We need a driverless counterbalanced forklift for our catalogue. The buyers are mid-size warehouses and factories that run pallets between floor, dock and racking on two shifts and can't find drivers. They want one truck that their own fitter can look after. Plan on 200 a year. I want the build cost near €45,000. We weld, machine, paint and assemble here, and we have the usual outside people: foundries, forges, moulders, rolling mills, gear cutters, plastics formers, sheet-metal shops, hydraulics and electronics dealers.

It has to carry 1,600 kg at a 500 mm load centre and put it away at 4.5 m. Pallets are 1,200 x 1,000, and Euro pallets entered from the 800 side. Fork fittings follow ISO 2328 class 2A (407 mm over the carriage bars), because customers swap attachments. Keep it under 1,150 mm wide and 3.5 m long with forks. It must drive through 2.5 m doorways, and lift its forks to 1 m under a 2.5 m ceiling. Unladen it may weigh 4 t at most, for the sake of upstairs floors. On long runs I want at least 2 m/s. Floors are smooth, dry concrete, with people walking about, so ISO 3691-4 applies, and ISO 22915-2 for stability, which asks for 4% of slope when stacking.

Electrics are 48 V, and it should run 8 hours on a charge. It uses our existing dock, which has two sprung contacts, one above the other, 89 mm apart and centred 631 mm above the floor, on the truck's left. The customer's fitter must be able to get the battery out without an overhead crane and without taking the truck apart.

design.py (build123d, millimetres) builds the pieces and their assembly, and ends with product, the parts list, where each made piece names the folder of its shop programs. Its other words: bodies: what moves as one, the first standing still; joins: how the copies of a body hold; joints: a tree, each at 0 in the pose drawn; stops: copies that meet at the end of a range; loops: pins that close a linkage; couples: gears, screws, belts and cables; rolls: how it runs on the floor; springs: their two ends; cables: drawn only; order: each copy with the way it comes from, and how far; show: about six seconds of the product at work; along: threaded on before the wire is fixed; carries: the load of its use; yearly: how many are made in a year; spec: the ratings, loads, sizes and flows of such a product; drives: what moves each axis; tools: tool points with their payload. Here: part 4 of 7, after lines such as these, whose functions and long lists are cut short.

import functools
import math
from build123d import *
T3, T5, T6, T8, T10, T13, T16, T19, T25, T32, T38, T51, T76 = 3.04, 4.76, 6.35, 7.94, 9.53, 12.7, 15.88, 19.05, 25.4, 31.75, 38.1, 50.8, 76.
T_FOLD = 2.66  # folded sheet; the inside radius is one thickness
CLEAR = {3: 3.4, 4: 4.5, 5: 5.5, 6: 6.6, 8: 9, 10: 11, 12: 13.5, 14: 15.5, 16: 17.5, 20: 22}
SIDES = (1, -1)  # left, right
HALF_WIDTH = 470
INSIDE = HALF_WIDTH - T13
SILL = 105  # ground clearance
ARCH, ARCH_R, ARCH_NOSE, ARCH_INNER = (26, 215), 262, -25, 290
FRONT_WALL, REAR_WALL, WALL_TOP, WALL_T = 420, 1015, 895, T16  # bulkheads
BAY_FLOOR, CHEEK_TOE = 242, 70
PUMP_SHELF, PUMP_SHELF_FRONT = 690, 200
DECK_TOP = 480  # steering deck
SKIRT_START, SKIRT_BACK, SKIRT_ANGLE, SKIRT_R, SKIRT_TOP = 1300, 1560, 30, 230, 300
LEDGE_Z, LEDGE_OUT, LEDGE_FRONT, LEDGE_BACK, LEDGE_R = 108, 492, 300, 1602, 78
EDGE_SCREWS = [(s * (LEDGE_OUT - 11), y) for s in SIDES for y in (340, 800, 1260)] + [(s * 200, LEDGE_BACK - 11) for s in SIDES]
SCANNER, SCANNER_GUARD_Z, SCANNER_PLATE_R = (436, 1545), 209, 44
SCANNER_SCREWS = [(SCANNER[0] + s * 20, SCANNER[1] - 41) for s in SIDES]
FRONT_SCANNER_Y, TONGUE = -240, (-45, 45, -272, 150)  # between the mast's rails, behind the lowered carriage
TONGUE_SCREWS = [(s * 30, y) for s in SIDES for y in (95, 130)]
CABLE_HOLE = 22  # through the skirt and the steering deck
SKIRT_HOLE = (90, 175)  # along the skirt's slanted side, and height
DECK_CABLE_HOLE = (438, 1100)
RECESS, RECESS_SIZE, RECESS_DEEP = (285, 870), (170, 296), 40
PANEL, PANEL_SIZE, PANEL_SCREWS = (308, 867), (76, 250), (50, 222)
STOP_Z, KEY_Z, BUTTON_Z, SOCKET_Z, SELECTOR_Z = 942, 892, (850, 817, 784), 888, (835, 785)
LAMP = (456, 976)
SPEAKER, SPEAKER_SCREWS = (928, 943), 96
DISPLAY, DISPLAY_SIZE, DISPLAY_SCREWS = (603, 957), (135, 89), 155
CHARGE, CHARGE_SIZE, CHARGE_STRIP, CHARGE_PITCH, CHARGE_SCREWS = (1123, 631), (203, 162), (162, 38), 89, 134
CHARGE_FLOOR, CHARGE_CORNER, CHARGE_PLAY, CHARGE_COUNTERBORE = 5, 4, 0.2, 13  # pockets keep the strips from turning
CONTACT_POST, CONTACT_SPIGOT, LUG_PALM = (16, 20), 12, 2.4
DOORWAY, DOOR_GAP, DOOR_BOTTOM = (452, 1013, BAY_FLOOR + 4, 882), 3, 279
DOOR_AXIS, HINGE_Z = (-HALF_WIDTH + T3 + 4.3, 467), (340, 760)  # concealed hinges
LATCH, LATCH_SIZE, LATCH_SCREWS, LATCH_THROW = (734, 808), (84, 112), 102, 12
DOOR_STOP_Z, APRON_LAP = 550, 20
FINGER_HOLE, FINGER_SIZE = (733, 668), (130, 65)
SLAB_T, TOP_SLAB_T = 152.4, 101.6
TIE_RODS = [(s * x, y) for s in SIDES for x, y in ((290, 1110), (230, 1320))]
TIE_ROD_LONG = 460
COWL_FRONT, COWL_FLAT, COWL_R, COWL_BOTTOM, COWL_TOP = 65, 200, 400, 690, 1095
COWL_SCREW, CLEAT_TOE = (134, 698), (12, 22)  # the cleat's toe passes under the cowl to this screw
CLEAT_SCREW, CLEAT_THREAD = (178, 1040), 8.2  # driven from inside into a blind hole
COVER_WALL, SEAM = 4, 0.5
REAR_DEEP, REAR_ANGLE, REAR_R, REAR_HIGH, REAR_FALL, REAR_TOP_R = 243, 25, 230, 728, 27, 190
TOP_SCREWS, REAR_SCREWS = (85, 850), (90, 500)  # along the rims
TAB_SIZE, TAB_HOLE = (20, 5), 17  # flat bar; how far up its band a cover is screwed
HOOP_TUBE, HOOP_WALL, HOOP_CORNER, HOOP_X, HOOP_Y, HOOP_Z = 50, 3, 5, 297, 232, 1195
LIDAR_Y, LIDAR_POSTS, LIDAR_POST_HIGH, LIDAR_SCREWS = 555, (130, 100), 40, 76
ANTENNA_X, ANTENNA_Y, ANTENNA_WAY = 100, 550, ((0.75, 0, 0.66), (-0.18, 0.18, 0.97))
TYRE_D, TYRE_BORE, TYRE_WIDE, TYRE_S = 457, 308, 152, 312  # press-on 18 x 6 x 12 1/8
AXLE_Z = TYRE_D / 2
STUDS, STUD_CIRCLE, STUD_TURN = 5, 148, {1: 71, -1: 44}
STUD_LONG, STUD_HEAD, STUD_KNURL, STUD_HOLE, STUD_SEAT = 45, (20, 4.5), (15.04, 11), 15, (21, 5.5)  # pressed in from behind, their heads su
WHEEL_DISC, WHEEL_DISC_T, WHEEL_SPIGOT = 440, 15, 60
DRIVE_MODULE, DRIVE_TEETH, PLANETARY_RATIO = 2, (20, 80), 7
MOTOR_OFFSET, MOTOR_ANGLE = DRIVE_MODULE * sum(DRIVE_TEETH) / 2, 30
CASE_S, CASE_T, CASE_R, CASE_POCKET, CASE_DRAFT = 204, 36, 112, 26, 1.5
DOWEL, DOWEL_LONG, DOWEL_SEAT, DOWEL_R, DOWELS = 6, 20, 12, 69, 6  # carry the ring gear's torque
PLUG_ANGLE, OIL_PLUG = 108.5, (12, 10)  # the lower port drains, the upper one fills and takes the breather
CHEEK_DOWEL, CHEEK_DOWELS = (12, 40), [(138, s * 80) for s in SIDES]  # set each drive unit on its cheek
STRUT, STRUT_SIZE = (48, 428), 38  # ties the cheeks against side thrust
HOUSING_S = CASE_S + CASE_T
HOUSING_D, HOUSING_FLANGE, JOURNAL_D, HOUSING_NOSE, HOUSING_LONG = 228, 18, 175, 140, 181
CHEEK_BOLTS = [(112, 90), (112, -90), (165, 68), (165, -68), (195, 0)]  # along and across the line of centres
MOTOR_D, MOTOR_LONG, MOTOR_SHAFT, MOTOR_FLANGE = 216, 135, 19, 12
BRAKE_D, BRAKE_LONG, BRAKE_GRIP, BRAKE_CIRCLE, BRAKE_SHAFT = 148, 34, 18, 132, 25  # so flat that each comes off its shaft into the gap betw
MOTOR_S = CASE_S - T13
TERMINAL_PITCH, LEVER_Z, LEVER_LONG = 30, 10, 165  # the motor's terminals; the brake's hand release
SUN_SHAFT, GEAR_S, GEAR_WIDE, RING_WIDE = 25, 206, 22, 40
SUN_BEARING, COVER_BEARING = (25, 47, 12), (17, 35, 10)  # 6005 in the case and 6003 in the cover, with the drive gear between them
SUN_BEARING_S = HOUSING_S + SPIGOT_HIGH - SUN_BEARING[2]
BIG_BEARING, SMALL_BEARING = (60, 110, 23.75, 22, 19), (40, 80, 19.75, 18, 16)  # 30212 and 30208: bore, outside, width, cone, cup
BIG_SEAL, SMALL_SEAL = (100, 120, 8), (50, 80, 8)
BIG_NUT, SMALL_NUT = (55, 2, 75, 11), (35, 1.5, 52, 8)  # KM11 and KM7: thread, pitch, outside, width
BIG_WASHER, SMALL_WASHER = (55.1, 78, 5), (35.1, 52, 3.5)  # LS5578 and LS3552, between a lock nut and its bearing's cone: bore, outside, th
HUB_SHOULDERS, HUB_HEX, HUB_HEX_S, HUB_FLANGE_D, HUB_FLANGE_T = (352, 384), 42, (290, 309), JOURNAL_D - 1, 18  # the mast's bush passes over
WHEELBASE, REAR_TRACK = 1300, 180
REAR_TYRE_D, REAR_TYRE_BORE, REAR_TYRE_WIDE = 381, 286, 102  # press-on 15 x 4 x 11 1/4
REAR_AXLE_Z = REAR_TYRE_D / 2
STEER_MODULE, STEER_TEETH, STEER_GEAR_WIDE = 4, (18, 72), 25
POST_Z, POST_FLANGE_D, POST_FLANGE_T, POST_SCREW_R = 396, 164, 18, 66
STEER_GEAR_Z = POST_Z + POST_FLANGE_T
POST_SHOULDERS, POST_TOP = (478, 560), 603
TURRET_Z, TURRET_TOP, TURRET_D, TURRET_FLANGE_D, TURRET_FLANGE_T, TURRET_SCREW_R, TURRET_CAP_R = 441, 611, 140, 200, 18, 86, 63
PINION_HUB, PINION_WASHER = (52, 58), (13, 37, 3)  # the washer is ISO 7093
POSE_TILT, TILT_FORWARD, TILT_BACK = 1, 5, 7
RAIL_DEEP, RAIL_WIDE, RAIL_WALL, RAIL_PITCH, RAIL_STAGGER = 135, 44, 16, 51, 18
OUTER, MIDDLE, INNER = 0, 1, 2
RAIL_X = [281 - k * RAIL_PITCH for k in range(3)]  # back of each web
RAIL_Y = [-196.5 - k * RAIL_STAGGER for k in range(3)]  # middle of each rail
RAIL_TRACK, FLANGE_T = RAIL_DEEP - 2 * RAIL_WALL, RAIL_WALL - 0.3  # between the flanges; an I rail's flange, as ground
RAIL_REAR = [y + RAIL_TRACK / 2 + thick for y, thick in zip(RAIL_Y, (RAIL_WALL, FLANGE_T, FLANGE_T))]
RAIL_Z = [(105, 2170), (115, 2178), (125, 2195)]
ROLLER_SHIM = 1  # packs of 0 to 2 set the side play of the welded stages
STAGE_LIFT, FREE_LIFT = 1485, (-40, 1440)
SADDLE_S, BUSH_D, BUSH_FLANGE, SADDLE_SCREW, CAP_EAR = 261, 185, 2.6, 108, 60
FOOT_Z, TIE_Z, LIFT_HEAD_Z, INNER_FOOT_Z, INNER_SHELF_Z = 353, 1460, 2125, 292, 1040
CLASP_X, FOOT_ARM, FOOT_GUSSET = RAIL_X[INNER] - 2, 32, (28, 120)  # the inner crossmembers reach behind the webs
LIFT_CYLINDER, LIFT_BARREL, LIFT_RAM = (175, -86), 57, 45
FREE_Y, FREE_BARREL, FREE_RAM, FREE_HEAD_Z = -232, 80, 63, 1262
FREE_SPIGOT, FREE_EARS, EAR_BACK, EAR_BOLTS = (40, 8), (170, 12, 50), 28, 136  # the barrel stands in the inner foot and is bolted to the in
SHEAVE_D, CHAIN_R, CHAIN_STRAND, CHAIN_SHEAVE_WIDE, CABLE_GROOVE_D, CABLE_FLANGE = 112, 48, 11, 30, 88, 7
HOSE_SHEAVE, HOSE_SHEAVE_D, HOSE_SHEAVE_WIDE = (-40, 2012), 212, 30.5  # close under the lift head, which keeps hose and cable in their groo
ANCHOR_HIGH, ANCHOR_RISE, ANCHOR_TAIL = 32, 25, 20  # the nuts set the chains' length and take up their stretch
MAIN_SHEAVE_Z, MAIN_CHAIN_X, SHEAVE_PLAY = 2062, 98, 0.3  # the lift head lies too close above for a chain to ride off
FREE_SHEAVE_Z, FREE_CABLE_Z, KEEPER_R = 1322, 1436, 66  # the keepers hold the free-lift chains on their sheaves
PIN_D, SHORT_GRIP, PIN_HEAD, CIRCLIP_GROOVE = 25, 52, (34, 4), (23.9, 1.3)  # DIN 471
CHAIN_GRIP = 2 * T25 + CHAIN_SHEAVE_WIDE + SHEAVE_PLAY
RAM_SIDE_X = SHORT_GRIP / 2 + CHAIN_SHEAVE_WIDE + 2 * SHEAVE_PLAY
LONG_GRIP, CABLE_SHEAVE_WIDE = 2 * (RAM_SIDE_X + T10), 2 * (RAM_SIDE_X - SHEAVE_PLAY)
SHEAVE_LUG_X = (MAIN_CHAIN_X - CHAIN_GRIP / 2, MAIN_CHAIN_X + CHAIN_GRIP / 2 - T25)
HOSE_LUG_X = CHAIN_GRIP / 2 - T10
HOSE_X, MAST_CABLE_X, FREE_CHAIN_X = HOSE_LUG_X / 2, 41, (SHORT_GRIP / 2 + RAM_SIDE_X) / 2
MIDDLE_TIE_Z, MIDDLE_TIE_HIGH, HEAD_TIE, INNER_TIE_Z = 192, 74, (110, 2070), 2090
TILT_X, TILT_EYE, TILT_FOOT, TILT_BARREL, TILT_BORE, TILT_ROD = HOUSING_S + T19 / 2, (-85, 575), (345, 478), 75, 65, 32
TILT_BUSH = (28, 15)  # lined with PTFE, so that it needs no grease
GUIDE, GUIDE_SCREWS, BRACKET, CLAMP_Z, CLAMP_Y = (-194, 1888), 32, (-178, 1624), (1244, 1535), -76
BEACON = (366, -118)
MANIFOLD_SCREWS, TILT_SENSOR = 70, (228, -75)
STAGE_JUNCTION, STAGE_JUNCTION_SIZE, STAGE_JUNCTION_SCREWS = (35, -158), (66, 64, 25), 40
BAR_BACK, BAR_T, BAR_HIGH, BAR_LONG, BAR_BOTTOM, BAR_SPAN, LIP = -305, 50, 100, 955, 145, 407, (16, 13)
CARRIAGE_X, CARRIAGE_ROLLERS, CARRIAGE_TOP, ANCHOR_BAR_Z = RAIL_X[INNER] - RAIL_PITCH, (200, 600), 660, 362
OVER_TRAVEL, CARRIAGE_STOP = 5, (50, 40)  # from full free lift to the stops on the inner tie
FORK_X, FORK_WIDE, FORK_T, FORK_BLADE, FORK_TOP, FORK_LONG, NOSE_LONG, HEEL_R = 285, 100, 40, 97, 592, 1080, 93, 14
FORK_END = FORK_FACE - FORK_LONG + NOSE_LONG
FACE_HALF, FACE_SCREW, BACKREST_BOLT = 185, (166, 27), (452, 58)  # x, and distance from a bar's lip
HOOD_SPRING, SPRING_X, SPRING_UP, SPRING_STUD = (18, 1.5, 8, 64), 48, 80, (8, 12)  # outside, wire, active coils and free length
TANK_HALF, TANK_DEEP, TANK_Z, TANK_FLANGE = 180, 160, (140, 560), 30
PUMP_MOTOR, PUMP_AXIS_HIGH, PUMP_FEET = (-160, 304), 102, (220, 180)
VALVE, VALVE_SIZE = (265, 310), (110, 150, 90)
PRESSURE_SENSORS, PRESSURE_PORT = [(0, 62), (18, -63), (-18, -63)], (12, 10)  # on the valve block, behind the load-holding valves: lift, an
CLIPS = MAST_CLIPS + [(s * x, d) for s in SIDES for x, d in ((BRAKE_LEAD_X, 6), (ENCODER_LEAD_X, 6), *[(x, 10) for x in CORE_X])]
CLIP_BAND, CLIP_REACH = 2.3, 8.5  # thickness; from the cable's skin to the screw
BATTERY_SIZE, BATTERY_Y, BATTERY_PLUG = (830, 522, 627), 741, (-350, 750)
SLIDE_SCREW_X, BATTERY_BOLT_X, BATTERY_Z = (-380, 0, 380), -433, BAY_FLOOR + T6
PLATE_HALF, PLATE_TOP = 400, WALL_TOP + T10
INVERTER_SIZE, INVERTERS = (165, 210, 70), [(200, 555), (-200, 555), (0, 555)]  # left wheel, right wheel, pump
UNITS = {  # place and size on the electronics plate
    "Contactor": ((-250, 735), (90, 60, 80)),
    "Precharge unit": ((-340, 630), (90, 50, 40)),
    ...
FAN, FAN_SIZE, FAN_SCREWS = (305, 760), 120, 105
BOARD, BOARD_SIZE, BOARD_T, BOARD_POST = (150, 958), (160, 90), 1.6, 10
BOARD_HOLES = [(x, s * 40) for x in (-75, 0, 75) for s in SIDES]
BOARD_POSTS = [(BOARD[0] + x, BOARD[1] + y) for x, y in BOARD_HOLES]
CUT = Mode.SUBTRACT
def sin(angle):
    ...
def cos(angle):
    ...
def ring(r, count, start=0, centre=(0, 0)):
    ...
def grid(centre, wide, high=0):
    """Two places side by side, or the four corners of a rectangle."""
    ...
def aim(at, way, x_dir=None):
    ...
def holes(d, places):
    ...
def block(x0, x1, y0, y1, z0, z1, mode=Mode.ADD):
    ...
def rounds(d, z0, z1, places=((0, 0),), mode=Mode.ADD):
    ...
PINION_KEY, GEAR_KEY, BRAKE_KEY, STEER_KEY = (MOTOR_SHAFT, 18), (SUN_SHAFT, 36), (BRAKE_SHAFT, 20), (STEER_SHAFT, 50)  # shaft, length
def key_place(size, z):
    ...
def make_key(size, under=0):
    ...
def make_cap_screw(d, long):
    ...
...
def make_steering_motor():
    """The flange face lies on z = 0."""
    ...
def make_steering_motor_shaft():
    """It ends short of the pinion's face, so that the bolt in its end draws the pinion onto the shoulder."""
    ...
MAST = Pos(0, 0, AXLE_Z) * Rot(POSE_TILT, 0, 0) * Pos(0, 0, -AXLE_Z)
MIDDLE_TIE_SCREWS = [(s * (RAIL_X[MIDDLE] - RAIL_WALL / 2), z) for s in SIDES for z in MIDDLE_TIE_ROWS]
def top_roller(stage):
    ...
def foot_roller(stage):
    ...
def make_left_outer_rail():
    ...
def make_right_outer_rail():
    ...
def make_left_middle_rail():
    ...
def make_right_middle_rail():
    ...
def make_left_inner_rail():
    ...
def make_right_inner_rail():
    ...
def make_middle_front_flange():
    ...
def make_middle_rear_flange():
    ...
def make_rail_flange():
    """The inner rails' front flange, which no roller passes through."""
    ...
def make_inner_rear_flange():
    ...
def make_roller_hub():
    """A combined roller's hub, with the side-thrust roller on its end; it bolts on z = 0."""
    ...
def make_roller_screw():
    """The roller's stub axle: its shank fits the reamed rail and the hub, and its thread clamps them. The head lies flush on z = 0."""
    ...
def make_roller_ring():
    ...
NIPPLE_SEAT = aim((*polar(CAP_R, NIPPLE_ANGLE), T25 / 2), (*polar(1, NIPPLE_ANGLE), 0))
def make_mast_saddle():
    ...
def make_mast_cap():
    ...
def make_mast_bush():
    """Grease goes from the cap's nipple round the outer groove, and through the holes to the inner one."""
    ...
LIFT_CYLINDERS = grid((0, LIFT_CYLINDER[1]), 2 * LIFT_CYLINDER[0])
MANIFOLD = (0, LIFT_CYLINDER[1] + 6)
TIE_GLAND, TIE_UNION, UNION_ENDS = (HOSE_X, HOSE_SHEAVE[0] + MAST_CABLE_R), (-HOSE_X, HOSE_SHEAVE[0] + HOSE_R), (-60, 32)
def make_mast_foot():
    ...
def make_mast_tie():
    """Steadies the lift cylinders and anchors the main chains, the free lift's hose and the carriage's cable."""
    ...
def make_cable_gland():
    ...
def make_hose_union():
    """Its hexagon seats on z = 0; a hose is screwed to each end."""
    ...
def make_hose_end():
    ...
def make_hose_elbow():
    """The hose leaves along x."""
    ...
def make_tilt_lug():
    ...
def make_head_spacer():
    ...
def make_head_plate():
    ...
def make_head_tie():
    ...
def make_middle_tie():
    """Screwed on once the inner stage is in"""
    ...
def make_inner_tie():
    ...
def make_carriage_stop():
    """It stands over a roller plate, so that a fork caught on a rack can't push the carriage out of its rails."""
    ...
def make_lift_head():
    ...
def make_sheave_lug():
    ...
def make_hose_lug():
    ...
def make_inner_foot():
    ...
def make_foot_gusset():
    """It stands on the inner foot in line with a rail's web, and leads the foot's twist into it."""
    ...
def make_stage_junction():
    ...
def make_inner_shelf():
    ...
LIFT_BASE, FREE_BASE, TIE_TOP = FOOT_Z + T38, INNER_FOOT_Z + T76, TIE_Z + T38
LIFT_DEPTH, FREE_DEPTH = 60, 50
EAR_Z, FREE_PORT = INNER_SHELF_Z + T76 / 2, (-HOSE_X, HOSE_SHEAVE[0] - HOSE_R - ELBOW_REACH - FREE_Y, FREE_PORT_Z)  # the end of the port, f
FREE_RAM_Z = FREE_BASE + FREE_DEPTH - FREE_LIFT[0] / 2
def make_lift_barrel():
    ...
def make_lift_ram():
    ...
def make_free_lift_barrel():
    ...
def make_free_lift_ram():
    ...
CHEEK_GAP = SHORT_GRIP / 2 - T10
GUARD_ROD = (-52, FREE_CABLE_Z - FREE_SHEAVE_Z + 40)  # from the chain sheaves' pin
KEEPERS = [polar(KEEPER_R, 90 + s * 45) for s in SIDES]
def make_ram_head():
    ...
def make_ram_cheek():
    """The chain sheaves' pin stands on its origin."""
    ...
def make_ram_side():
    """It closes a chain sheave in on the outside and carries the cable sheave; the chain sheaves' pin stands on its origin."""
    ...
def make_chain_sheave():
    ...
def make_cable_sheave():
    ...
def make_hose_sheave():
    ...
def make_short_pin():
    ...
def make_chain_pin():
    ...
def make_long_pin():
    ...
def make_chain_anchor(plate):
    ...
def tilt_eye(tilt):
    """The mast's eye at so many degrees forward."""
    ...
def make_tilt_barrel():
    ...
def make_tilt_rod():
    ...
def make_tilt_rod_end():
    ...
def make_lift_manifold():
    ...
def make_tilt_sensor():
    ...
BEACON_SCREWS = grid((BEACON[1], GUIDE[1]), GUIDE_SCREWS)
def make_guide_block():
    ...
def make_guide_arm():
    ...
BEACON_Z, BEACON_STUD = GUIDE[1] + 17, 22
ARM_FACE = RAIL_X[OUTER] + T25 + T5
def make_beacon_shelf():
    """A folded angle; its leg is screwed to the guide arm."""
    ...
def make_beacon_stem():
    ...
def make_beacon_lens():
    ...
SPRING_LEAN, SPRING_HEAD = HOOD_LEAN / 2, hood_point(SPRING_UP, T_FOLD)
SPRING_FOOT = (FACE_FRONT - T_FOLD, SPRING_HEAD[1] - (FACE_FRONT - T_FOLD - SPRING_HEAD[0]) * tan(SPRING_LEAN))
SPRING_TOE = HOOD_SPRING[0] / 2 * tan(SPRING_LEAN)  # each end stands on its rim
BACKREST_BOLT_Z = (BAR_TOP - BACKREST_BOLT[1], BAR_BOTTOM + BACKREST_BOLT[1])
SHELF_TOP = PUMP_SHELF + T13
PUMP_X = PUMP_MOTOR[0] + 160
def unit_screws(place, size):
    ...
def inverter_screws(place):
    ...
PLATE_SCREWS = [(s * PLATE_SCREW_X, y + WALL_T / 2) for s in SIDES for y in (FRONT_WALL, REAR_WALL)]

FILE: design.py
def make_electronics_plate():
    """Also the heat sink of the inverters."""
    with BuildPart() as plate:
        with BuildSketch():
            with Locations((0, (FRONT_WALL + REAR_WALL + WALL_T) / 2)):
                RectangleRounded(2 * PLATE_HALF, REAR_WALL + WALL_T - FRONT_WALL, 8)
            holes(CLEAR[8], PLATE_SCREWS)
            holes(6, [p for place in INVERTERS for p in inverter_screws(place)])
            holes(5, [p for place, size in UNITS.values() for p in unit_screws(place, size)])
            holes(4, grid(FAN, FAN_SCREWS, FAN_SCREWS))
            holes(3, BOARD_POSTS)
            holes(FAN_SIZE - 6, [FAN])
            with Locations(BATTERY_PLUG):
                SlotOverall(100, 44, rotation=90, mode=CUT)
        extrude(amount=T10)
    return plate.part


def make_inverter():
    wide, deep, high = INVERTER_SIZE
    with BuildPart() as inverter:
        with BuildSketch():
            RectangleRounded(wide, deep, 6)
            holes(CLEAR[6], inverter_screws((0, 0)))
        extrude(amount=10)
        with BuildSketch():
            RectangleRounded(wide - 32, deep - 8, 10)
        extrude(amount=high - 10)
        rounds(20, high - 10, high, [(x, -75) for x in (-36, 0, 36)] + grid((0, 75), 60))  # U, V, W; B+, B-
        block(-40, 40, -14, 14, high - 10, high)  # 35-way plug
    return inverter.part


def make_unit(name):
    """A cased unit with two ears, ribs on its lid and a row of plugs."""
    wide, deep, high = size = UNITS[name][1]
    with BuildPart() as unit:
        block(-wide / 2, wide / 2, -14, 14, 0, 4)
        rounds(CLEAR[5], 0, 4, unit_screws((0, 0), size), CUT)
        with BuildSketch():
            RectangleRounded(wide - 28, deep, 6)
        extrude(amount=high - 8)
        block(20 - wide / 2, wide / 2 - 20, -12, 12, high - 8, high)
        for y in range(20, int(deep / 2 - 4), 10):
            for s in SIDES:
                block(20 - wide / 2, wide / 2 - 20, s * y, s * (y + 3), high - 8, high - 3)
    return unit.part


def make_fan():
    with BuildPart() as fan:
        with BuildSketch():
            RectangleRounded(FAN_SIZE, FAN_SIZE, 6)
            holes(FAN_SIZE - 5, [(0, 0)])
            holes(CLEAR[4], grid((0, 0), FAN_SCREWS, FAN_SCREWS))
            Circle(22)
        extrude(amount=25)
        with PolarLocations(38, 7), Locations(Location((0, 0, 12.5), (35, 0, 0))):
            Box(41, 28, 1.5)
    return fan.part


def make_board_post():
    with BuildPart() as post:
        hexagon(5.5, 0, BOARD_POST)
        rounds(3, -6, 0)
        rounds(3, BOARD_POST - 7, BOARD_POST, mode=CUT)
    return post.part


def make_relay_board():
    with BuildPart() as board:
        with BuildSketch():
            Rectangle(*BOARD_SIZE)
            holes(3.2, BOARD_HOLES)
        extrude(amount=BOARD_T)
    return board.part


# ================================================================ places
FLIP = Rot(180, 0, 0)


def across(x):
    """For a plate drawn in (y, z); its thickness runs from x toward +x."""
    return Plane.YZ.offset(x).location


def outboard(side, x, thickness):
    """For such a plate on either side, with its inner face x from the centre plane."""
    return across(x if side > 0 else -x - thickness)


def upright(y):
    """For a plate drawn in (x, z); its thickness runs from y toward the forks."""
    return Plane.XZ.offset(-y).location


def outward(side, x, y, z):
    return aim((side * x, y, z), (side, 0, 0), (0, 1, 0))


def inward(side, x, y, z):
    return aim((side * x, y, z), (-side, 0, 0), (0, 1, 0))


def level(side, z, thickness):
    """A flat plate of the left side, turned over for the right one."""
    return Pos(0, 0, z) if side > 0 else Pos(0, 0, z + thickness) * Rot(0, 180, 0)


def drive_at(side, s, x=0, y=0):
    return aim((0, 0, AXLE_Z), (side, 0, 0), (0, cos(MOTOR_ANGLE), sin(MOTOR_ANGLE))) * Pos(x, y, s)


def hub_at(side, s, x=0, y=0):
    return drive_at(side, s) * Rot(0, 0, STUD_TURN[side]) * Pos(x, y)


def rotor_at(side, s):
    return drive_at(side, s, MOTOR_OFFSET) * Rot(0, 0, 180 / DRIVE_TEETH[0])


def flanges_at(stage, edge):
    """Left and right, at the front (edge -1) or the rear."""
    return [rail_at(s, stage) * Pos(s * edge * (RAIL_TRACK + FLANGE_T) / 2, 0) for s in SIDES]


def rail_at(side, stage):
    return MAST * Pos(side * RAIL_X[stage], RAIL_Y[stage], RAIL_Z[stage][0]) * Rot(0, 0, 90 * side)


def tilt_at(side):
    y, z = tilt_eye(POSE_TILT)
    return aim((side * TILT_X, *TILT_FOOT), (0, y - TILT_FOOT[0], z - TILT_FOOT[1]), (-1, 0, 0))


SCANNER_Z = LEDGE_Z + T13 + T16
SCANNERS = [Pos(s * SCANNER[0], SCANNER[1], SCANNER_Z) for s in SIDES] + [Pos(0, FRONT_SCANNER_Y, SILL) * Rot(0, 0, 180)]  # the third looks forward
SCANNER_FEET = [(x - SCANNER[0], y - SCANNER[1]) for x, y in SCANNER_SCREWS]
RECESS_X = INSIDE - RECESS_DEEP
PANEL_X = RECESS_X + 2 * T_FOLD
CONTROLS = [(1, z) for z in (STOP_Z, SOCKET_Z, *SELECTOR_Z)] + [(-1, z) for z in (STOP_Z, KEY_Z, *BUTTON_Z)]
DOOR_INSIDE = across(T3 - HALF_WIDTH)
CHARGE_AT = across(HALF_WIDTH) * Pos(*CHARGE)
CHARGE_STUDS = [CHARGE_AT * Pos(*at) for at in STRIP_CENTRES]
LUGS = [at * Pos(0, 0, -CONTACT_POST[1]) * Rot(0, 0, turn) * FLIP for at, turn in zip(CHARGE_STUDS, (90, 0))]  # the upper one points up, the lower one back
SKIRT_HOLES = [aim((*skirt_point(s, SKIRT_HOLE[0], -T6), SKIRT_HOLE[1]), (s * cos(SKIRT_ANGLE), sin(SKIRT_ANGLE), 0)) for s in SIDES]
PANEL_FIXINGS = [(s, y, z) for s in SIDES for y, z in grid((PANEL[0], RECESS[1]), *PANEL_SCREWS)]
COVER_SCREW_PLACES = [TOP_RIM * at for at in cover_screws(BAND_LEAN, TOP_SCREWS)] + [REAR_RIM * at for at in cover_screws(REAR_ANGLE, REAR_SCREWS)]
GLAND_AT = HOOP_CROWN.offset(HOOP_TUBE / 2).location
LIDAR_BASE_TOP = HOOP_TOP + T6
PLATFORM_Z = LIDAR_BASE_TOP + LIDAR_POST_HIGH
LIDAR_AT = Pos(0, LIDAR_Y, PLATFORM_Z + T5)
ANTENNAS = [(s * ANTENNA_X, ANTENNA_Y, LIDAR_BASE_TOP) for s in SIDES]
STEER_AXIS = Pos(0, WHEELBASE)
HUB_BEARINGS = [at for s in SIDES for at in (drive_at(s, HUB_SHOULDERS[0]) * FLIP, drive_at(s, HUB_SHOULDERS[1]))]
POST_BEARINGS = [STEER_AXIS * Pos(0, 0, POST_SHOULDERS[0]) * FLIP, STEER_AXIS * Pos(0, 0, POST_SHOULDERS[1])]
REAR_BEARINGS = [at for s in SIDES for at in (inward(s, REAR_CUPS[0], WHEELBASE, REAR_AXLE_Z), outward(s, REAR_CUPS[1], WHEELBASE, REAR_AXLE_Z))]
SUN_BEARINGS, COVER_BEARINGS = ([drive_at(s, at) for s in SIDES] for at in (SUN_BEARING_S, CASE_S - COVER_BEARING[2]))
BRAKES = [drive_at(s, MOTOR_S - MOTOR_LONG, MOTOR_OFFSET) * FLIP for s in SIDES]
LOWER_PORTS, UPPER_PORTS = ([drive_at(s, CASE_S) * OIL_PORTS[s * way > 0] for s in SIDES] for way in SIDES)
MAST_BEARINGS = [MAST * outboard(s, SADDLE_S, T25) * Pos(0, AXLE_Z) for s in SIDES]
SPRING_SEATS = [MAST * aim((s * SPRING_X, *SPRING_FOOT), (0, -cos(SPRING_LEAN), sin(SPRING_LEAN))) * Pos(0, 0, SPRING_TOE) for s in SIDES]
TILT_PIVOTS = [(s, *at) for at in (TILT_FOOT, tilt_eye(POSE_TILT)) for s in SIDES]

# Rollers 1 to 4 are at the tops of the outer and middle stages, 5 to 8 at the feet of the middle and inner ones, 9 to 12 on the carriage.
ROLLERS = [MAST * inward(s, RAIL_X[k] - RAIL_WALL, *top_roller(k)) for k in (OUTER, MIDDLE) for s in SIDES]
ROLLERS += [MAST * outward(s, RAIL_X[k], *foot_roller(k)) for k in (MIDDLE, INNER) for s in SIDES]
ROLLERS += [MAST * outward(s, CARRIAGE_X, RAIL_Y[INNER], z) for z in CARRIAGE_ROLLERS for s in SIDES]
# Anchors 1 to 4 stand on the mast tie and the carriage, the four long ones on the inner shelf and the inner foot.
ANCHORS = [(s * x, y, z, t) for x, y, z, t in ((MAIN_CHAIN_X, LIFT_CYLINDER[1] + CHAIN_R, TIE_Z, T38), (FREE_CHAIN_X, FREE_Y - CHAIN_R, ANCHOR_BAR_Z, T38),
                                               (FREE_CHAIN_X, FREE_Y + CHAIN_R, INNER_SHELF_Z, T76), (MAIN_CHAIN_X, LIFT_CYLINDER[1] - CHAIN_R, INNER_FOOT_Z, T76)) for s in SIDES]
HOSE_ENDS = [MAST * Pos(*TIE_UNION, TIE_TOP + z) * turn for z, turn in zip(UNION_ENDS, (FLIP, Rot()))]
MAIN_SHEAVE, FREE_SHEAVE, FREE_CABLE_SHEAVE = (LIFT_CYLINDER[1], MAIN_SHEAVE_Z), (FREE_Y, FREE_SHEAVE_Z), (FREE_Y, FREE_CABLE_Z)
CHAIN_SHEAVES = [MAST * outward(s, x - CHAIN_SHEAVE_WIDE / 2, *at) for x, at in ((MAIN_CHAIN_X, MAIN_SHEAVE), (FREE_CHAIN_X, FREE_SHEAVE)) for s in SIDES]
SHORT_PINS = [outward(s, TILT_X + SHORT_GRIP / 2, y, z) for s, y, z in TILT_PIVOTS]
CHAIN_PINS = [MAST * outward(s, MAIN_CHAIN_X + CHAIN_GRIP / 2, *MAIN_SHEAVE) for s in SIDES] + [MAST * outward(1, CHAIN_GRIP / 2, *HOSE_SHEAVE)]
LONG_PINS = [MAST * outward(1, LONG_GRIP / 2, *at) for at in (FREE_SHEAVE, FREE_CABLE_SHEAVE)]
CIRCLIPS = [at * Pos(0, 0, -grip - 1.35) for pins, grip in ((SHORT_PINS, SHORT_GRIP), (CHAIN_PINS, CHAIN_GRIP), (LONG_PINS, LONG_GRIP)) for at in pins]
GUARD, *KEEPER_PLACES = [(FREE_Y + y, FREE_SHEAVE_Z + z) for y, z in (GUARD_ROD, *KEEPERS)]
NOSES = [MAST * Pos(s * (FORK_X - (T10 + T3) / 2), FORK_END, FORK_BLADE - T10) for s in SIDES]
BACKREST_BOLTS = [(s * BACKREST_BOLT[0], z) for s in SIDES for z in BACKREST_BOLT_Z]
JUNCTION_AT = MAST * upright(BAR_BACK) * Pos(0, ANCHOR_BAR_Z + T38 / 2)
TANK_TOP = TANK_Z[1] + T10
CLIP_PLACES = {size: [upright(PUMP_SHELF_FRONT) * Pos(x + d / 2 + CLIP_REACH, PUMP_SHELF + T13 / 2) for x, d in CLIPS if d == size] for size in (6, 8, 10)}
PRESSURE_PLACES = [(VALVE[0] + x, VALVE[1] + y, SHELF_TOP + VALVE_SIZE[2]) for x, y in PRESSURE_SENSORS]
PUMP_AT = aim((PUMP_X, PUMP_MOTOR[1], SHELF_TOP + PUMP_AXIS_HIGH), (1, 0, 0), (0, 1, 0))
PLUG_Z = BATTERY_Z + BATTERY_SIZE[2] - 130


if __name__ == "__main__":
    assembly = Compound(children=[
        across(INSIDE) * make_left_side(),  # Left side-1
        across(-HALF_WIDTH) * make_right_side(),  # Right side-1
        Pos(0, 0, SILL) * make_floor(),  # Floor-1
        upright(FRONT_WALL + WALL_T) * make_front_bulkhead(),  # Front bulkhead-1
        upright(REAR_WALL + WALL_T) * make_rear_bulkhead(),  # Rear bulkhead-1
        Pos(0, 0, BAY_FLOOR - T13) * make_battery_floor(),  # Battery floor-1
        Pos(0, 0, PUMP_SHELF) * make_pump_shelf(),  # Pump shelf-1
        outboard(1, HOUSING_S, T19) * make_left_cheek(),  # Left cheek-1
        outboard(-1, HOUSING_S, T19) * make_right_cheek(),  # Right cheek-1
        *[outboard(s, ARCH_INNER, INSIDE - ARCH_INNER) * make_wheel_arch() for s in SIDES],  # Wheel arch
        Pos(0, 0, DECK_TOP - T32) * make_steering_deck(),  # Steering deck-1
        Pos(0, 0, SILL) * make_rear_skirt(),  # Rear skirt-1
        Pos(0, 0, LEDGE_Z) * make_bumper_ledge(),  # Bumper ledge-1
        *[level(s, LEDGE_Z + T13, T16) * make_scanner_base() for s in SIDES],  # Scanner base
        *[level(s, SCANNER_GUARD_Z, T19) * make_scanner_guard() for s in SIDES],  # Scanner guard
        *[outward(s, RECESS_X, *RECESS) * make_switch_recess() for s in SIDES],  # Switch recess
        *[at * Pos(0, 0, -COVER_WALL - TAB_SIZE[1]) * make_top_cover_tab() for at in COVER_SCREW_PLACES[:4]],  # Top cover tab
        *[at * Pos(0, 0, -COVER_WALL - TAB_SIZE[1]) * make_rear_cover_tab() for at in COVER_SCREW_PLACES[4:]],  # Rear cover tab
        Pos(0, 0, DECK_TOP) * make_lower_counterweight(),  # Lower counterweight-1
        Pos(0, 0, DECK_TOP + SLAB_T) * make_middle_counterweight(),  # Middle counterweight-1
        Pos(0, 0, DECK_TOP + 2 * SLAB_T) * make_upper_counterweight(),  # Upper counterweight-1

        *[Pos(x, y, DECK_TOP - T32 + TIE_ROD_LONG) * make_rod(20, TIE_ROD_LONG) for x, y in TIE_RODS],  # Tie rod
        *[Pos(x, y, DECK_TOP + 2 * SLAB_T + TOP_SLAB_T) * make_nut(20) for x, y in TIE_RODS],  # Tie rod nut
        Pos(0, 0, LEDGE_Z) * make_contact_edge(),  # Contact edge-1
        *[Pos(x, y, LEDGE_Z - 4) * FLIP * make_button_screw(5, 16) for x, y in EDGE_SCREWS],  # Edge screw
        *[at * make_scanner_housing() for at in SCANNERS],  # Scanner housing
        *[at * make_scanner_head() for at in SCANNERS],  # Scanner head
        *[at * Pos(x, y, 5) * make_cap_screw(5, 16) for at in SCANNERS for x, y in SCANNER_FEET],  # Scanner screw
        Pos(0, 0, SILL - T13) * make_scanner_tongue(),  # Scanner tongue-1
        *[Pos(x, y, SILL - T13) * FLIP * make_sunk_screw(8, 20) for x, y in TONGUE_SCREWS],  # Tongue screw
        *[at * make_grommet(CABLE_HOLE, 16, T6) for at in SKIRT_HOLES],  # Skirt grommet
        *[Pos(s * DECK_CABLE_HOLE[0], DECK_CABLE_HOLE[1], DECK_TOP) * make_deck_bush() for s in SIDES],  # Deck bush

        across(-HALF_WIDTH) * make_door(),  # Door-1
        DOOR_INSIDE * make_door_apron(),  # Door apron-1
        DOOR_INSIDE * Pos(DOORWAY[1] - 9, DOOR_STOP_Z) * make_door_stop(),  # Door stop-1
        *[Pos(*DOOR_AXIS, z) * make_hinge_arm() for z in HINGE_Z],  # Hinge arm
        *[Pos(*DOOR_AXIS, z) * make_hinge_knuckle() for z in HINGE_Z],  # Hinge knuckle
        DOOR_INSIDE * Pos(*LATCH) * make_latch_body(),  # Latch body-1
        DOOR_INSIDE * Pos(*LATCH) * make_latch_slider(),  # Latch slider-1
        *[outward(-1, HALF_WIDTH, y, z) * make_sunk_screw(4, 8) for y, z in grid(LATCH, LATCH_SCREWS)],  # Latch screw
        DOOR_INSIDE * Pos(*FINGER_HOLE) * make_finger_cup(),  # Finger cup-1

        Pos(0, 0, COWL_BOTTOM) * make_cowl(),  # Cowl-1
        *[outboard(s, INSIDE - T6, T6) * make_cowl_cleat() for s in SIDES],  # Cowl cleat
        *[inward(s, INSIDE - T6, *CLEAT_SCREW) * make_cap_screw(6, 12) for s in SIDES],  # Cleat screw
        *[outward(s, HALF_WIDTH, *COWL_SCREW) * make_button_screw(5, 20) for s in SIDES],  # Cowl screw
        BROW.location * make_brow(),  # Brow-1
        Pos(HOOP_X, HOOP_Y, HOOP_Z) * make_left_hoop_foot(),  # Left hoop foot-1
        Pos(-HOOP_X, HOOP_Y, HOOP_Z) * make_right_hoop_foot(),  # Right hoop foot-1
        Pos(0, 0, 0) * make_hoop(),  # Hoop-1
        GLAND_AT * make_hoop_gland(),  # Hoop gland-1
        *[GLAND_AT * Pos(x, y, 4) * make_button_screw(3, 8) for x, y in GLAND_SCREWS],  # Gland screw
        Pos(0, LIDAR_Y, HOOP_TOP) * make_lidar_base(),  # Lidar base-1
        *[Pos(x, y, LIDAR_BASE_TOP) * make_lidar_post() for x, y in grid((0, LIDAR_Y), *LIDAR_POSTS)],  # Lidar post
        Pos(0, LIDAR_Y, PLATFORM_Z) * make_lidar_platform(),  # Lidar platform-1
        *[LIDAR_AT * Pos(x, y) * make_button_screw(5, 12) for x, y in grid((0, 0), *LIDAR_POSTS)],  # Platform screw
        LIDAR_AT * make_lidar_housing(),  # Lidar housing-1
        LIDAR_AT * make_lidar_window(),  # Lidar window-1
        LIDAR_AT * make_lidar_cap(),  # Lidar cap-1
        *[LIDAR_AT * Pos(x, y, -T5) * FLIP * make_button_screw(5, 12) for x, y in grid((0, 0), LIDAR_SCREWS, LIDAR_SCREWS)],  # Lidar screw
        *[Pos(at) * make_antenna_base() for at in ANTENNAS],  # Antenna base
        *[Pos(at) * aim((0, 0, 10), way) * make_antenna_whip() for at, way in zip(ANTENNAS, ANTENNA_WAY)],  # Antenna whip
        TOP_RIM * make_top_cover(),  # Top cover-1
        *[outboard(s, HALF_WIDTH - COVER_WALL, COVER_WALL) * make_corner_panel() for s in SIDES],  # Corner panel
        REAR_RIM * make_rear_cover(),  # Rear cover-1
        *[at * make_button_screw(5, 10) for at in COVER_SCREW_PLACES],  # Cover screw

        outboard(1, PANEL_X - T_FOLD, T_FOLD) * make_left_switch_panel(),  # Left switch panel-1
        outboard(-1, PANEL_X - T_FOLD, T_FOLD) * make_right_switch_panel(),  # Right switch panel-1
        *[inward(s, RECESS_X, y, z) * make_clinch_nut(4) for s, y, z in PANEL_FIXINGS],  # Recess nut
        *[outward(s, PANEL_X, y, z) * make_button_screw(4, 8) for s, y, z in PANEL_FIXINGS],  # Panel screw
        *[outward(s, PANEL_X, PANEL[0], STOP_Z) * make_stop_button_body() for s in SIDES],  # Stop button body
        *[outward(s, PANEL_X, PANEL[0], STOP_Z) * make_stop_button_head() for s in SIDES],  # Stop button head
        outward(1, PANEL_X, PANEL[0], SOCKET_Z) * make_service_socket(),  # Service socket-1
        *[outward(1, PANEL_X, PANEL[0], z) * make_selector_switch() for z in SELECTOR_Z],  # Selector switch
        outward(-1, PANEL_X, PANEL[0], KEY_Z) * make_key_switch(),  # Key switch-1
        *[outward(-1, PANEL_X, PANEL[0], z) * make_push_button() for z in BUTTON_Z],  # Push button
        *[inward(s, PANEL_X - T_FOLD, PANEL[0], z) * make_panel_nut() for s, z in CONTROLS],  # Control nut
        *[outward(s, HALF_WIDTH, *LAMP) * make_side_lamp() for s in SIDES],  # Side lamp
        *[inward(s, INSIDE, *LAMP) * make_panel_nut() for s in SIDES],  # Lamp nut
        across(-INSIDE) * Pos(*DISPLAY) * make_status_panel(),  # Status panel-1
        across(-INSIDE) * Pos(*SPEAKER) * make_speaker(),  # Speaker-1
        *[inward(-1, INSIDE - 4, y, z) * make_cap_screw(4, 10) for y, z in grid(DISPLAY, DISPLAY_SCREWS) + grid(SPEAKER, SPEAKER_SCREWS)],  # Fitting screw
        CHARGE_AT * make_charge_insulator(),  # Charge insulator-1
        *[CHARGE_AT * Pos(x, y) * make_sleeve(6.2, 8, CHARGE_FLOOR) for x, y in grid((0, 0), CHARGE_SCREWS)],  # Insulator sleeve
        *[CHARGE_AT * Pos(x, y, CHARGE_FLOOR) * make_sleeve(6.4, 12, 1.6) for x, y in grid((0, 0), CHARGE_SCREWS)],  # Insulator washer
        *[CHARGE_AT * Pos(x, y, CHARGE_FLOOR + 1.6) * make_button_screw(6, 16) for x, y in grid((0, 0), CHARGE_SCREWS)],  # Insulator screw
        *[at * Pos(0, 0, CHARGE_FLOOR) * make_charge_strip() for at in CHARGE_STUDS],  # Charge strip
        *[at * make_contact_post() for at in CHARGE_STUDS],  # Contact post
        *[at * Pos(0, 0, CHARGE_FLOOR + T6) * make_sunk_screw(8, 45) for at in CHARGE_STUDS],  # Contact screw
        *[at * make_cable_lug() for at in LUGS],  # Cable lug
        *[at * Pos(0, 0, LUG_PALM) * make_insert_nut(8) for at in LUGS],  # Contact nut

        *[drive_at(s, CASE_S) * make_gear_case() for s in SIDES],  # Gear case
        *[drive_at(s, RING_S - DOWEL_SEAT, x, y) * make_dowel() for s in SIDES for x, y in RING_DOWELS],  # Ring dowel
        *[at * make_set_screw(*OIL_PLUG) for at in (*LOWER_PORTS, Pos(0, TANK_PORT_Y, TANK_Z[0] - T10) * FLIP)],  # Oil plug
        *[at * make_breather() for at in UPPER_PORTS],  # Breather
        *[drive_at(s, CASE_S + DOWEL_SEAT - DOWEL_LONG, x, y) * make_dowel() for s in SIDES for x, y in COVER_DOWELS],  # Cover dowel
        *[drive_at(s, MOTOR_S) * make_gear_cover() for s in SIDES],  # Gear cover
        *[drive_at(s, MOTOR_S, x, y) * FLIP * make_cap_screw(6, 25) for s in SIDES for x, y in COVER_SCREWS],  # Gear cover screw
        *[drive_at(s, HOUSING_S) * make_axle_housing() for s in SIDES],  # Axle housing
        *[drive_at(s, HOUSING_S + HOUSING_FLANGE, x, y) * make_sunk_screw(10, 35) for s in SIDES for x, y in HOUSING_SCREWS],  # Housing screw
        *[drive_at(s, HOUSING_S + T19, x, y) * make_sunk_screw(16, 40) for s in SIDES for x, y in CHEEK_BOLTS],  # Cheek bolt
        *[drive_at(s, HOUSING_S + T19 - CHEEK_DOWEL[1], x, y) * make_dowel(*CHEEK_DOWEL) for s in SIDES for x, y in CHEEK_DOWELS],  # Cheek dowel
        Pos(0, *STRUT) * make_axle_strut(),  # Axle strut-1
        *[outward(s, HOUSING_S + T19, *STRUT) * make_sunk_screw(16, 40) for s in SIDES],  # Strut screw
        *[drive_at(s, RING_S) * make_planetary_ring() for s in SIDES],  # Planetary ring
        *[hub_at(s, RING_S) * make_planetary_carrier() for s in SIDES],  # Planetary carrier
        *[drive_at(s, RING_S) * make_planetary_sun() for s in SIDES],  # Planetary sun
        *[at * make_ball_bearing_inner(SUN_BEARING) for at in SUN_BEARINGS],  # Sun bearing inner
        *[at * make_ball_bearing_outer(SUN_BEARING) for at in SUN_BEARINGS],  # Sun bearing outer
        *[at * make_ball_bearing_inner(COVER_BEARING) for at in COVER_BEARINGS],  # Cover bearing inner
        *[at * make_ball_bearing_outer(COVER_BEARING) for at in COVER_BEARINGS],  # Cover bearing outer
        *[drive_at(s, 0) * key_place(GEAR_KEY, GEAR_S + GEAR_HUB / 2) * make_key(GEAR_KEY) for s in SIDES],  # Gear key
        *[drive_at(s, GEAR_S) * make_drive_gear() for s in SIDES],  # Drive gear
        *[drive_at(s, MOTOR_S, MOTOR_OFFSET) * make_motor_stator() for s in SIDES],  # Motor stator
        *[rotor_at(s, MOTOR_S) * make_motor_rotor() for s in SIDES],  # Motor rotor
        *[rotor_at(s, MOTOR_S) * key_place(PINION_KEY, MOTOR_SHOULDER + GEAR_WIDE / 2) * make_key(PINION_KEY) for s in SIDES],  # Pinion key
        *[rotor_at(s, MOTOR_S + MOTOR_SHOULDER) * make_drive_pinion() for s in SIDES],  # Drive pinion
        *[drive_at(s, MOTOR_S - MOTOR_FLANGE, MOTOR_OFFSET + x, y) * FLIP * make_cap_screw(8, 40) for s in SIDES for x, y in MOTOR_SCREWS],  # Motor screw
        *[at * make_brake_body() for at in BRAKES],  # Brake body
        *[at * Pos(0, 0, LEVER_Z) * Rot(0, 0, s * (MOTOR_ANGLE - 90)) * make_brake_lever() for s, at in zip(SIDES, BRAKES)],  # Brake lever
        *[rotor_at(s, MOTOR_S - MOTOR_LONG) * FLIP * make_brake_disc() for s in SIDES],  # Brake disc
        *[rotor_at(s, MOTOR_S) * key_place(BRAKE_KEY, BRAKE_KEY_Z) * make_key(BRAKE_KEY) for s in SIDES],  # Brake key
        *[at * Pos(x, y, BRAKE_GRIP) * make_cap_screw(6, 30) for at in BRAKES for x, y in ring(BRAKE_CIRCLE / 2, 3)],  # Brake screw
        *[at * make_bearing_cup(BIG_BEARING) for at in HUB_BEARINGS + POST_BEARINGS],  # Large bearing cup
        *[at * make_bearing_cone(BIG_BEARING) for at in HUB_BEARINGS + POST_BEARINGS],  # Large bearing cone
        *[drive_at(s, HOUSING_S + HOUSING_LONG - 1) * FLIP * make_shaft_seal(BIG_SEAL) for s in SIDES],  # Hub seal
        *[hub_at(s, HUB_HEX_S[0]) * make_hub_shaft() for s in SIDES],  # Hub shaft
        *[drive_at(s, HUB_NUT) * FLIP * make_sleeve(*BIG_WASHER) for s in SIDES],  # Hub washer
        *[drive_at(s, HUB_NUT - BIG_WASHER[2]) * FLIP * make_lock_nut(BIG_NUT) for s in SIDES],  # Hub nut
        *[hub_at(s, HUB_FLANGE + STUD_SEAT[1], x, y) * FLIP * make_wheel_stud() for s in SIDES for x, y in STUD_PLACES],  # Wheel stud
        *[hub_at(s, TYRE_S) * make_drive_wheel() for s in SIDES],  # Drive wheel
        *[hub_at(s, TYRE_S) * make_drive_tyre() for s in SIDES],  # Drive tyre
        *[hub_at(s, TYRE_S) * make_drive_tyre_band() for s in SIDES],  # Drive tyre band
        *[hub_at(s, WHEEL_DISC + WHEEL_DISC_T, x, y) * make_wheel_nut() for s in SIDES for x, y in STUD_PLACES],  # Wheel nut

        STEER_AXIS * Pos(0, 0, TURRET_Z) * make_steering_housing(),  # Steering housing-1
        *[STEER_AXIS * Pos(x, y, DECK_TOP + TURRET_FLANGE_T) * make_bolt(12, 45) for x, y in TURRET_SCREWS],  # Steering housing bolt
        STEER_AXIS * Pos(0, 0, TURRET_Z + 1) * make_shaft_seal(BIG_SEAL),  # Post seal-1
        STEER_AXIS * Pos(0, 0, POST_Z) * make_steering_post(),  # Steering post-1
        STEER_AXIS * Pos(0, 0, POST_NUT) * make_sleeve(*BIG_WASHER),  # Post washer-1
        STEER_AXIS * Pos(0, 0, POST_NUT + BIG_WASHER[2]) * make_lock_nut(BIG_NUT),  # Post nut-1
        STEER_AXIS * Pos(0, 0, STEER_GEAR_Z) * make_steering_gear(),  # Steering gear-1
        *[STEER_AXIS * Pos(x, y, STEER_GEAR_Z + STEER_GEAR_WIDE) * make_sunk_screw(12, 40) for x, y in POST_SCREWS],  # Steering gear screw
        across(-T51 / 2) * Pos(WHEELBASE, REAR_AXLE_Z) * make_steering_leg(),  # Steering leg-1
        outward(1, 0, WHEELBASE, REAR_AXLE_Z) * make_rear_axle(),  # Rear axle-1
        *[outward(s, REAR_WHEEL_S, WHEELBASE, REAR_AXLE_Z) * make_rear_wheel() for s in SIDES],  # Rear wheel
        *[outward(s, REAR_WHEEL_S, WHEELBASE, REAR_AXLE_Z) * make_rear_tyre() for s in SIDES],  # Rear tyre
        *[outward(s, REAR_WHEEL_S, WHEELBASE, REAR_AXLE_Z) * make_rear_tyre_band() for s in SIDES],  # Rear tyre band
        *[at * make_bearing_cup(SMALL_BEARING) for at in REAR_BEARINGS],  # Small bearing cup
        *[at * make_bearing_cone(SMALL_BEARING) for at in REAR_BEARINGS],  # Small bearing cone
        *[outward(s, REAR_WHEEL_S + 1, WHEELBASE, REAR_AXLE_Z) * make_shaft_seal(SMALL_SEAL) for s in SIDES],  # Rear seal
        *[outward(s, REAR_NUT, WHEELBASE, REAR_AXLE_Z) * make_sleeve(*SMALL_WASHER) for s in SIDES],  # Axle washer
        *[outward(s, REAR_NUT + SMALL_WASHER[2], WHEELBASE, REAR_AXLE_Z) * make_lock_nut(SMALL_NUT) for s in SIDES],  # Axle nut
        *[outward(s, REAR_WHEEL_S + REAR_TYRE_WIDE, WHEELBASE, REAR_AXLE_Z) * make_hub_cap() for s in SIDES],  # Hub cap
        STEER_AXIS * Pos(0, 0, POST_TOP) * make_sensor_magnet(),  # Sensor magnet-1
        STEER_AXIS * Pos(0, 0, TURRET_TOP) * make_steering_cap(),  # Steering cap-1
        *[STEER_AXIS * Pos(x, y, TURRET_TOP + T5) * make_cap_screw(5, 12) for x, y in ring(TURRET_CAP_R, 3, 90)],  # Steering cap screw
        STEER_AXIS * Pos(0, 0, TURRET_TOP + T5) * make_angle_sensor(),  # Angle sensor-1
        *[STEER_AXIS * Pos(x, y, TURRET_TOP + T5 + 4) * make_cap_screw(4, 8) for x, y in grid((0, 0), 48)],  # Angle sensor screw
        Pos(*STEER_MOTOR, DECK_TOP) * make_steering_motor(),  # Steering motor-1
        Pos(*STEER_MOTOR, DECK_TOP) * make_steering_motor_shaft(),  # Steering motor shaft-1
        Pos(*STEER_MOTOR) * key_place(STEER_KEY, STEER_KEY_Z) * make_key(STEER_KEY),  # Steering key-1
        Pos(*STEER_MOTOR, STEER_PINION_TOP) * FLIP * make_steering_pinion(),  # Steering pinion-1
        Pos(*STEER_MOTOR, STEER_PINION_END) * FLIP * make_sleeve(*PINION_WASHER),  # Pinion washer-1
        Pos(*STEER_MOTOR, STEER_PINION_END - PINION_WASHER[2]) * FLIP * make_bolt(12, 25),  # Pinion bolt-1
        *[Pos(*STEER_MOTOR) * Pos(x, y, DECK_TOP + 12) * make_cap_screw(8, 30) for x, y in STEER_SCREWS],  # Steering motor screw

        rail_at(1, OUTER) * make_left_outer_rail(),  # Left outer rail-1
        rail_at(-1, OUTER) * make_right_outer_rail(),  # Right outer rail-1
        rail_at(1, MIDDLE) * make_left_middle_rail(),  # Left middle rail-1
        rail_at(-1, MIDDLE) * make_right_middle_rail(),  # Right middle rail-1
        rail_at(1, INNER) * make_left_inner_rail(),  # Left inner rail-1
        rail_at(-1, INNER) * make_right_inner_rail(),  # Right inner rail-1
        *[at * make_middle_front_flange() for at in flanges_at(MIDDLE, -1)],  # Middle front flange
        *[at * make_middle_rear_flange() for at in flanges_at(MIDDLE, 1)],  # Middle rear flange
        *[at * make_rail_flange() for at in flanges_at(INNER, -1)],  # Rail flange
        *[at * make_inner_rear_flange() for at in flanges_at(INNER, 1)],  # Inner rear flange
        *[at * make_sleeve(PIN_D + 1, 58, ROLLER_SHIM) for at in ROLLERS],  # Roller shim
        *[at * Pos(0, 0, ROLLER_SHIM) * make_roller_hub() for at in ROLLERS],  # Roller hub
        *[at * Pos(0, 0, ROLLER_SHIM) * make_roller_ring() for at in ROLLERS],  # Roller ring
        *[at * Pos(0, 0, -RAIL_WALL) * FLIP * make_roller_screw() for at in ROLLERS],  # Roller screw
        *[drive_at(s, SADDLE_S) * make_mast_bush() for s in SIDES],  # Mast bush
        *[at * make_mast_saddle() for at in MAST_BEARINGS],  # Mast saddle
        *[at * make_mast_cap() for at in MAST_BEARINGS],  # Mast cap
        *[at * NIPPLE_SEAT * make_grease_nipple() for at in MAST_BEARINGS],  # Grease nipple
        *[MAST * aim((s * (SADDLE_S + T25 / 2), CAP_EAR, AXLE_Z + k * SADDLE_SCREW), (0, 1, 0)) * make_cap_screw(12, 80) for s in SIDES for k in SIDES],  # Mast cap screw
        MAST * Pos(0, 0, FOOT_Z) * make_mast_foot(),  # Mast foot-1
        MAST * Pos(0, 0, TIE_Z) * make_mast_tie(),  # Mast tie-1
        MAST * Pos(*TIE_GLAND, TIE_TOP) * make_cable_gland(),  # Cable gland-1
        MAST * Pos(*TIE_UNION, TIE_TOP) * make_hose_union(),  # Hose union-1
        *[at * make_hose_end() for at in HOSE_ENDS],  # Hose end
        *[MAST * outboard(s, HOUSING_S, T19) * make_tilt_lug() for s in SIDES],  # Tilt lug
        *[outward(s, TILT_X - TILT_BUSH[1] / 2, y, z) * make_sleeve(PIN_D, *TILT_BUSH) for s, y, z in TILT_PIVOTS],  # Tilt bush

        *[MAST * outboard(s, RAIL_X[OUTER], T25) * make_head_spacer() for s in SIDES],  # Head spacer
        *[MAST * outboard(s, RAIL_X[OUTER] + T25, T25) * make_head_plate() for s in SIDES],  # Head plate
        MAST * upright(HEAD_TIE[0]) * Pos(0, HEAD_TIE[1]) * make_head_tie(),  # Head tie-1
        MAST * upright(RAIL_REAR[MIDDLE] + T16) * Pos(0, MIDDLE_TIE_Z) * make_middle_tie(),  # Middle tie-1
        *[MAST * upright(RAIL_REAR[MIDDLE] + T16) * Pos(x, z) * FLIP * make_sunk_screw(10, 30) for x, z in MIDDLE_TIE_SCREWS],  # Middle tie screw
        MAST * Pos(0, 0, LIFT_HEAD_Z) * make_lift_head(),  # Lift head-1
        *[MAST * outboard(s, x, T25) * Pos(*MAIN_SHEAVE) * make_sheave_lug() for s in SIDES for x in SHEAVE_LUG_X],  # Sheave lug
        *[MAST * outboard(s, HOSE_LUG_X, T10) * Pos(*HOSE_SHEAVE) * make_hose_lug() for s in SIDES],  # Hose lug
        MAST * upright(RAIL_REAR[INNER] + T16) * Pos(0, INNER_TIE_Z) * make_inner_tie(),  # Inner tie-1
        *[MAST * outboard(s, CARRIAGE_X - T19, T19) * Pos(RAIL_REAR[INNER], CARRIAGE_TOP + FREE_LIFT[1] + OVER_TRAVEL) * make_carriage_stop() for s in SIDES],  # Carriage stop
        MAST * Pos(0, 0, INNER_FOOT_Z) * make_inner_foot(),  # Inner foot-1
        *[MAST * outboard(s, CLASP_X - T16, T16) * Pos(RAIL_REAR[INNER], FREE_BASE) * make_foot_gusset() for s in SIDES],  # Foot gusset
        MAST * Pos(*STAGE_JUNCTION, FREE_BASE) * make_stage_junction(),  # Stage junction-1
        *[MAST * Pos(x, y, FREE_BASE + STAGE_JUNCTION_SIZE[2]) * make_cap_screw(5, 35) for x, y in grid(STAGE_JUNCTION, STAGE_JUNCTION_SCREWS)],  # Stage junction screw
        MAST * Pos(0, 0, INNER_SHELF_Z) * make_inner_shelf(),  # Inner shelf-1
        *[MAST * Pos(x, y, LIFT_BASE) * make_lift_barrel() for x, y in LIFT_CYLINDERS],  # Lift barrel
        *[MAST * Pos(x, y, LIFT_BASE + LIFT_DEPTH) * make_lift_ram() for x, y in LIFT_CYLINDERS],  # Lift ram
        *[MAST * Pos(x, y, FOOT_Z) * FLIP * make_bolt(16, 60) for x, y in LIFT_CYLINDERS],  # Barrel bolt
        *[MAST * Pos(x, y, LIFT_HEAD_Z + T25) * make_bolt(16, 45) for x, y in LIFT_CYLINDERS],  # Ram bolt
        MAST * Pos(0, FREE_Y, FREE_BASE) * make_free_lift_barrel(),  # Free lift barrel-1
        MAST * Pos(0, FREE_Y, FREE_RAM_Z) * make_free_lift_ram(),  # Free lift ram-1
        MAST * Pos(0, FREE_Y, INNER_FOOT_Z) * FLIP * make_bolt(16, 100),  # Free lift bolt-1
        *[MAST * upright(FREE_Y + EAR_BACK - FREE_EARS[1]) * Pos(x, z) * make_bolt(12, 35) for x, z in grid((0, EAR_Z), EAR_BOLTS)],  # Ear bolt
        MAST * Pos(0, FREE_Y, FREE_BASE) * aim(FREE_PORT, (0, 1, 0), (0, 0, 1)) * make_hose_elbow(),  # Hose elbow-1
        MAST * Pos(0, FREE_Y, FREE_HEAD_Z) * make_ram_head(),  # Ram head-1
        MAST * Pos(0, FREE_Y, FREE_HEAD_Z + T25) * make_sunk_screw(16, 45),  # Ram head screw-1
        *[MAST * outboard(s, CHEEK_GAP, T10) * Pos(*FREE_SHEAVE) * make_ram_cheek() for s in SIDES],  # Ram cheek
        *[MAST * aim((s * (CHEEK_GAP + T10 / 2), FREE_Y - PIN_D / 2 - 20, FREE_SHEAVE_Z), (0, -1, 0)) * make_set_screw(5, 20) for s in SIDES],  # Cheek set screw
        *[MAST * outboard(s, RAM_SIDE_X, T10) * Pos(*FREE_SHEAVE) * make_ram_side() for s in SIDES],  # Ram side
        *[MAST * outward(s, SHORT_GRIP / 2, *at) * make_sleeve(8.4, 14, RAM_SIDE_X - SHORT_GRIP / 2) for s in SIDES for at in KEEPER_PLACES],  # Keeper sleeve
        *[MAST * outward(s, LONG_GRIP / 2, *at) * make_bolt(8, 50) for s in SIDES for at in KEEPER_PLACES],  # Keeper bolt
        MAST * outward(1, LONG_GRIP / 2, *GUARD) * make_bolt(8, 150),  # Guard bolt-1
        MAST * inward(1, RAM_SIDE_X, *GUARD) * make_sleeve(8.4, 14, 2 * RAM_SIDE_X),  # Guard sleeve-1
        MAST * outward(-1, LONG_GRIP / 2, *GUARD) * make_insert_nut(8),  # Guard nut-1
        *[at * make_chain_sheave() for at in CHAIN_SHEAVES],  # Chain sheave
        *[at * Pos(0, 0, 2.5) * make_sleeve(PIN_D, 28, 25) for at in CHAIN_SHEAVES],  # Sheave bush
        MAST * outward(1, -CABLE_SHEAVE_WIDE / 2, *FREE_CABLE_SHEAVE) * make_cable_sheave(),  # Cable sheave-1
        *[MAST * outward(s, HOSE_X - HOSE_SHEAVE_WIDE / 2, *HOSE_SHEAVE) * make_hose_sheave() for s in SIDES],  # Hose sheave
        *[at * make_short_pin() for at in SHORT_PINS],  # Short pin
        *[at * make_chain_pin() for at in CHAIN_PINS],  # Chain pin
        *[at * make_long_pin() for at in LONG_PINS],  # Long pin
        *[MAST * Pos(s * (x + T25 / 2), LIFT_CYLINDER[1], MAIN_SHEAVE_Z - PIN_D / 2 - 16) * FLIP * make_set_screw(8, 16) for s in SIDES for x in SHEAVE_LUG_X],  # Pin set screw
        *[at * make_circlip() for at in CIRCLIPS],  # Circlip
        *[MAST * Pos(x, y, z + t + ANCHOR_RISE) * make_chain_anchor(t) for x, y, z, t in ANCHORS[:4]],  # Chain anchor
        *[MAST * Pos(x, y, z + t + ANCHOR_RISE) * make_chain_anchor(t) for x, y, z, t in ANCHORS[4:]],  # Long anchor
        *[MAST * Pos(x, y, z + t) * make_nut(16, thin=True) for x, y, z, t in ANCHORS],  # Anchor lock nut
        *[MAST * Pos(x, y, z) * FLIP * make_nut(16) for x, y, z, _ in ANCHORS],  # Anchor nut
        *[tilt_at(s) * make_tilt_barrel() for s in SIDES],  # Tilt barrel
        *[tilt_at(s) * make_tilt_rod() for s in SIDES],  # Tilt rod
        *[tilt_at(s) * make_tilt_rod_end() for s in SIDES],  # Tilt rod end
        MAST * Pos(*MANIFOLD, LIFT_BASE) * make_lift_manifold(),  # Lift manifold-1
        *[MAST * Pos(x, y, LIFT_BASE + 44) * make_cap_screw(6, 55) for x, y in grid(MANIFOLD, MANIFOLD_SCREWS)],  # Manifold screw
        MAST * Pos(*TILT_SENSOR, LIFT_BASE) * make_tilt_sensor(),  # Tilt sensor-1
        *[MAST * Pos(TILT_SENSOR[0], TILT_SENSOR[1] + s * 20, LIFT_BASE + 4) * make_cap_screw(4, 12) for s in SIDES],  # Tilt sensor screw
        *[MAST * outboard(s, RAIL_X[OUTER], T25) * Pos(*GUIDE) * make_guide_block() for s in SIDES],  # Guide block
        *[MAST * outboard(s, ARM_FACE - T5, T5) * Pos(*GUIDE) * make_guide_arm() for s in SIDES],  # Guide arm
        *[MAST * outward(1, ARM_FACE + T3, y, z) * make_cap_screw(6, 10) for y, z in BEACON_SCREWS],  # Guide screw
        MAST * Pos(*BEACON, BEACON_Z - T3) * make_beacon_shelf(),  # Beacon shelf-1
        MAST * Pos(*BEACON, BEACON_Z) * make_beacon_stem(),  # Beacon stem-1
        MAST * Pos(*BEACON, BEACON_Z) * make_beacon_lens(),  # Beacon lens-1
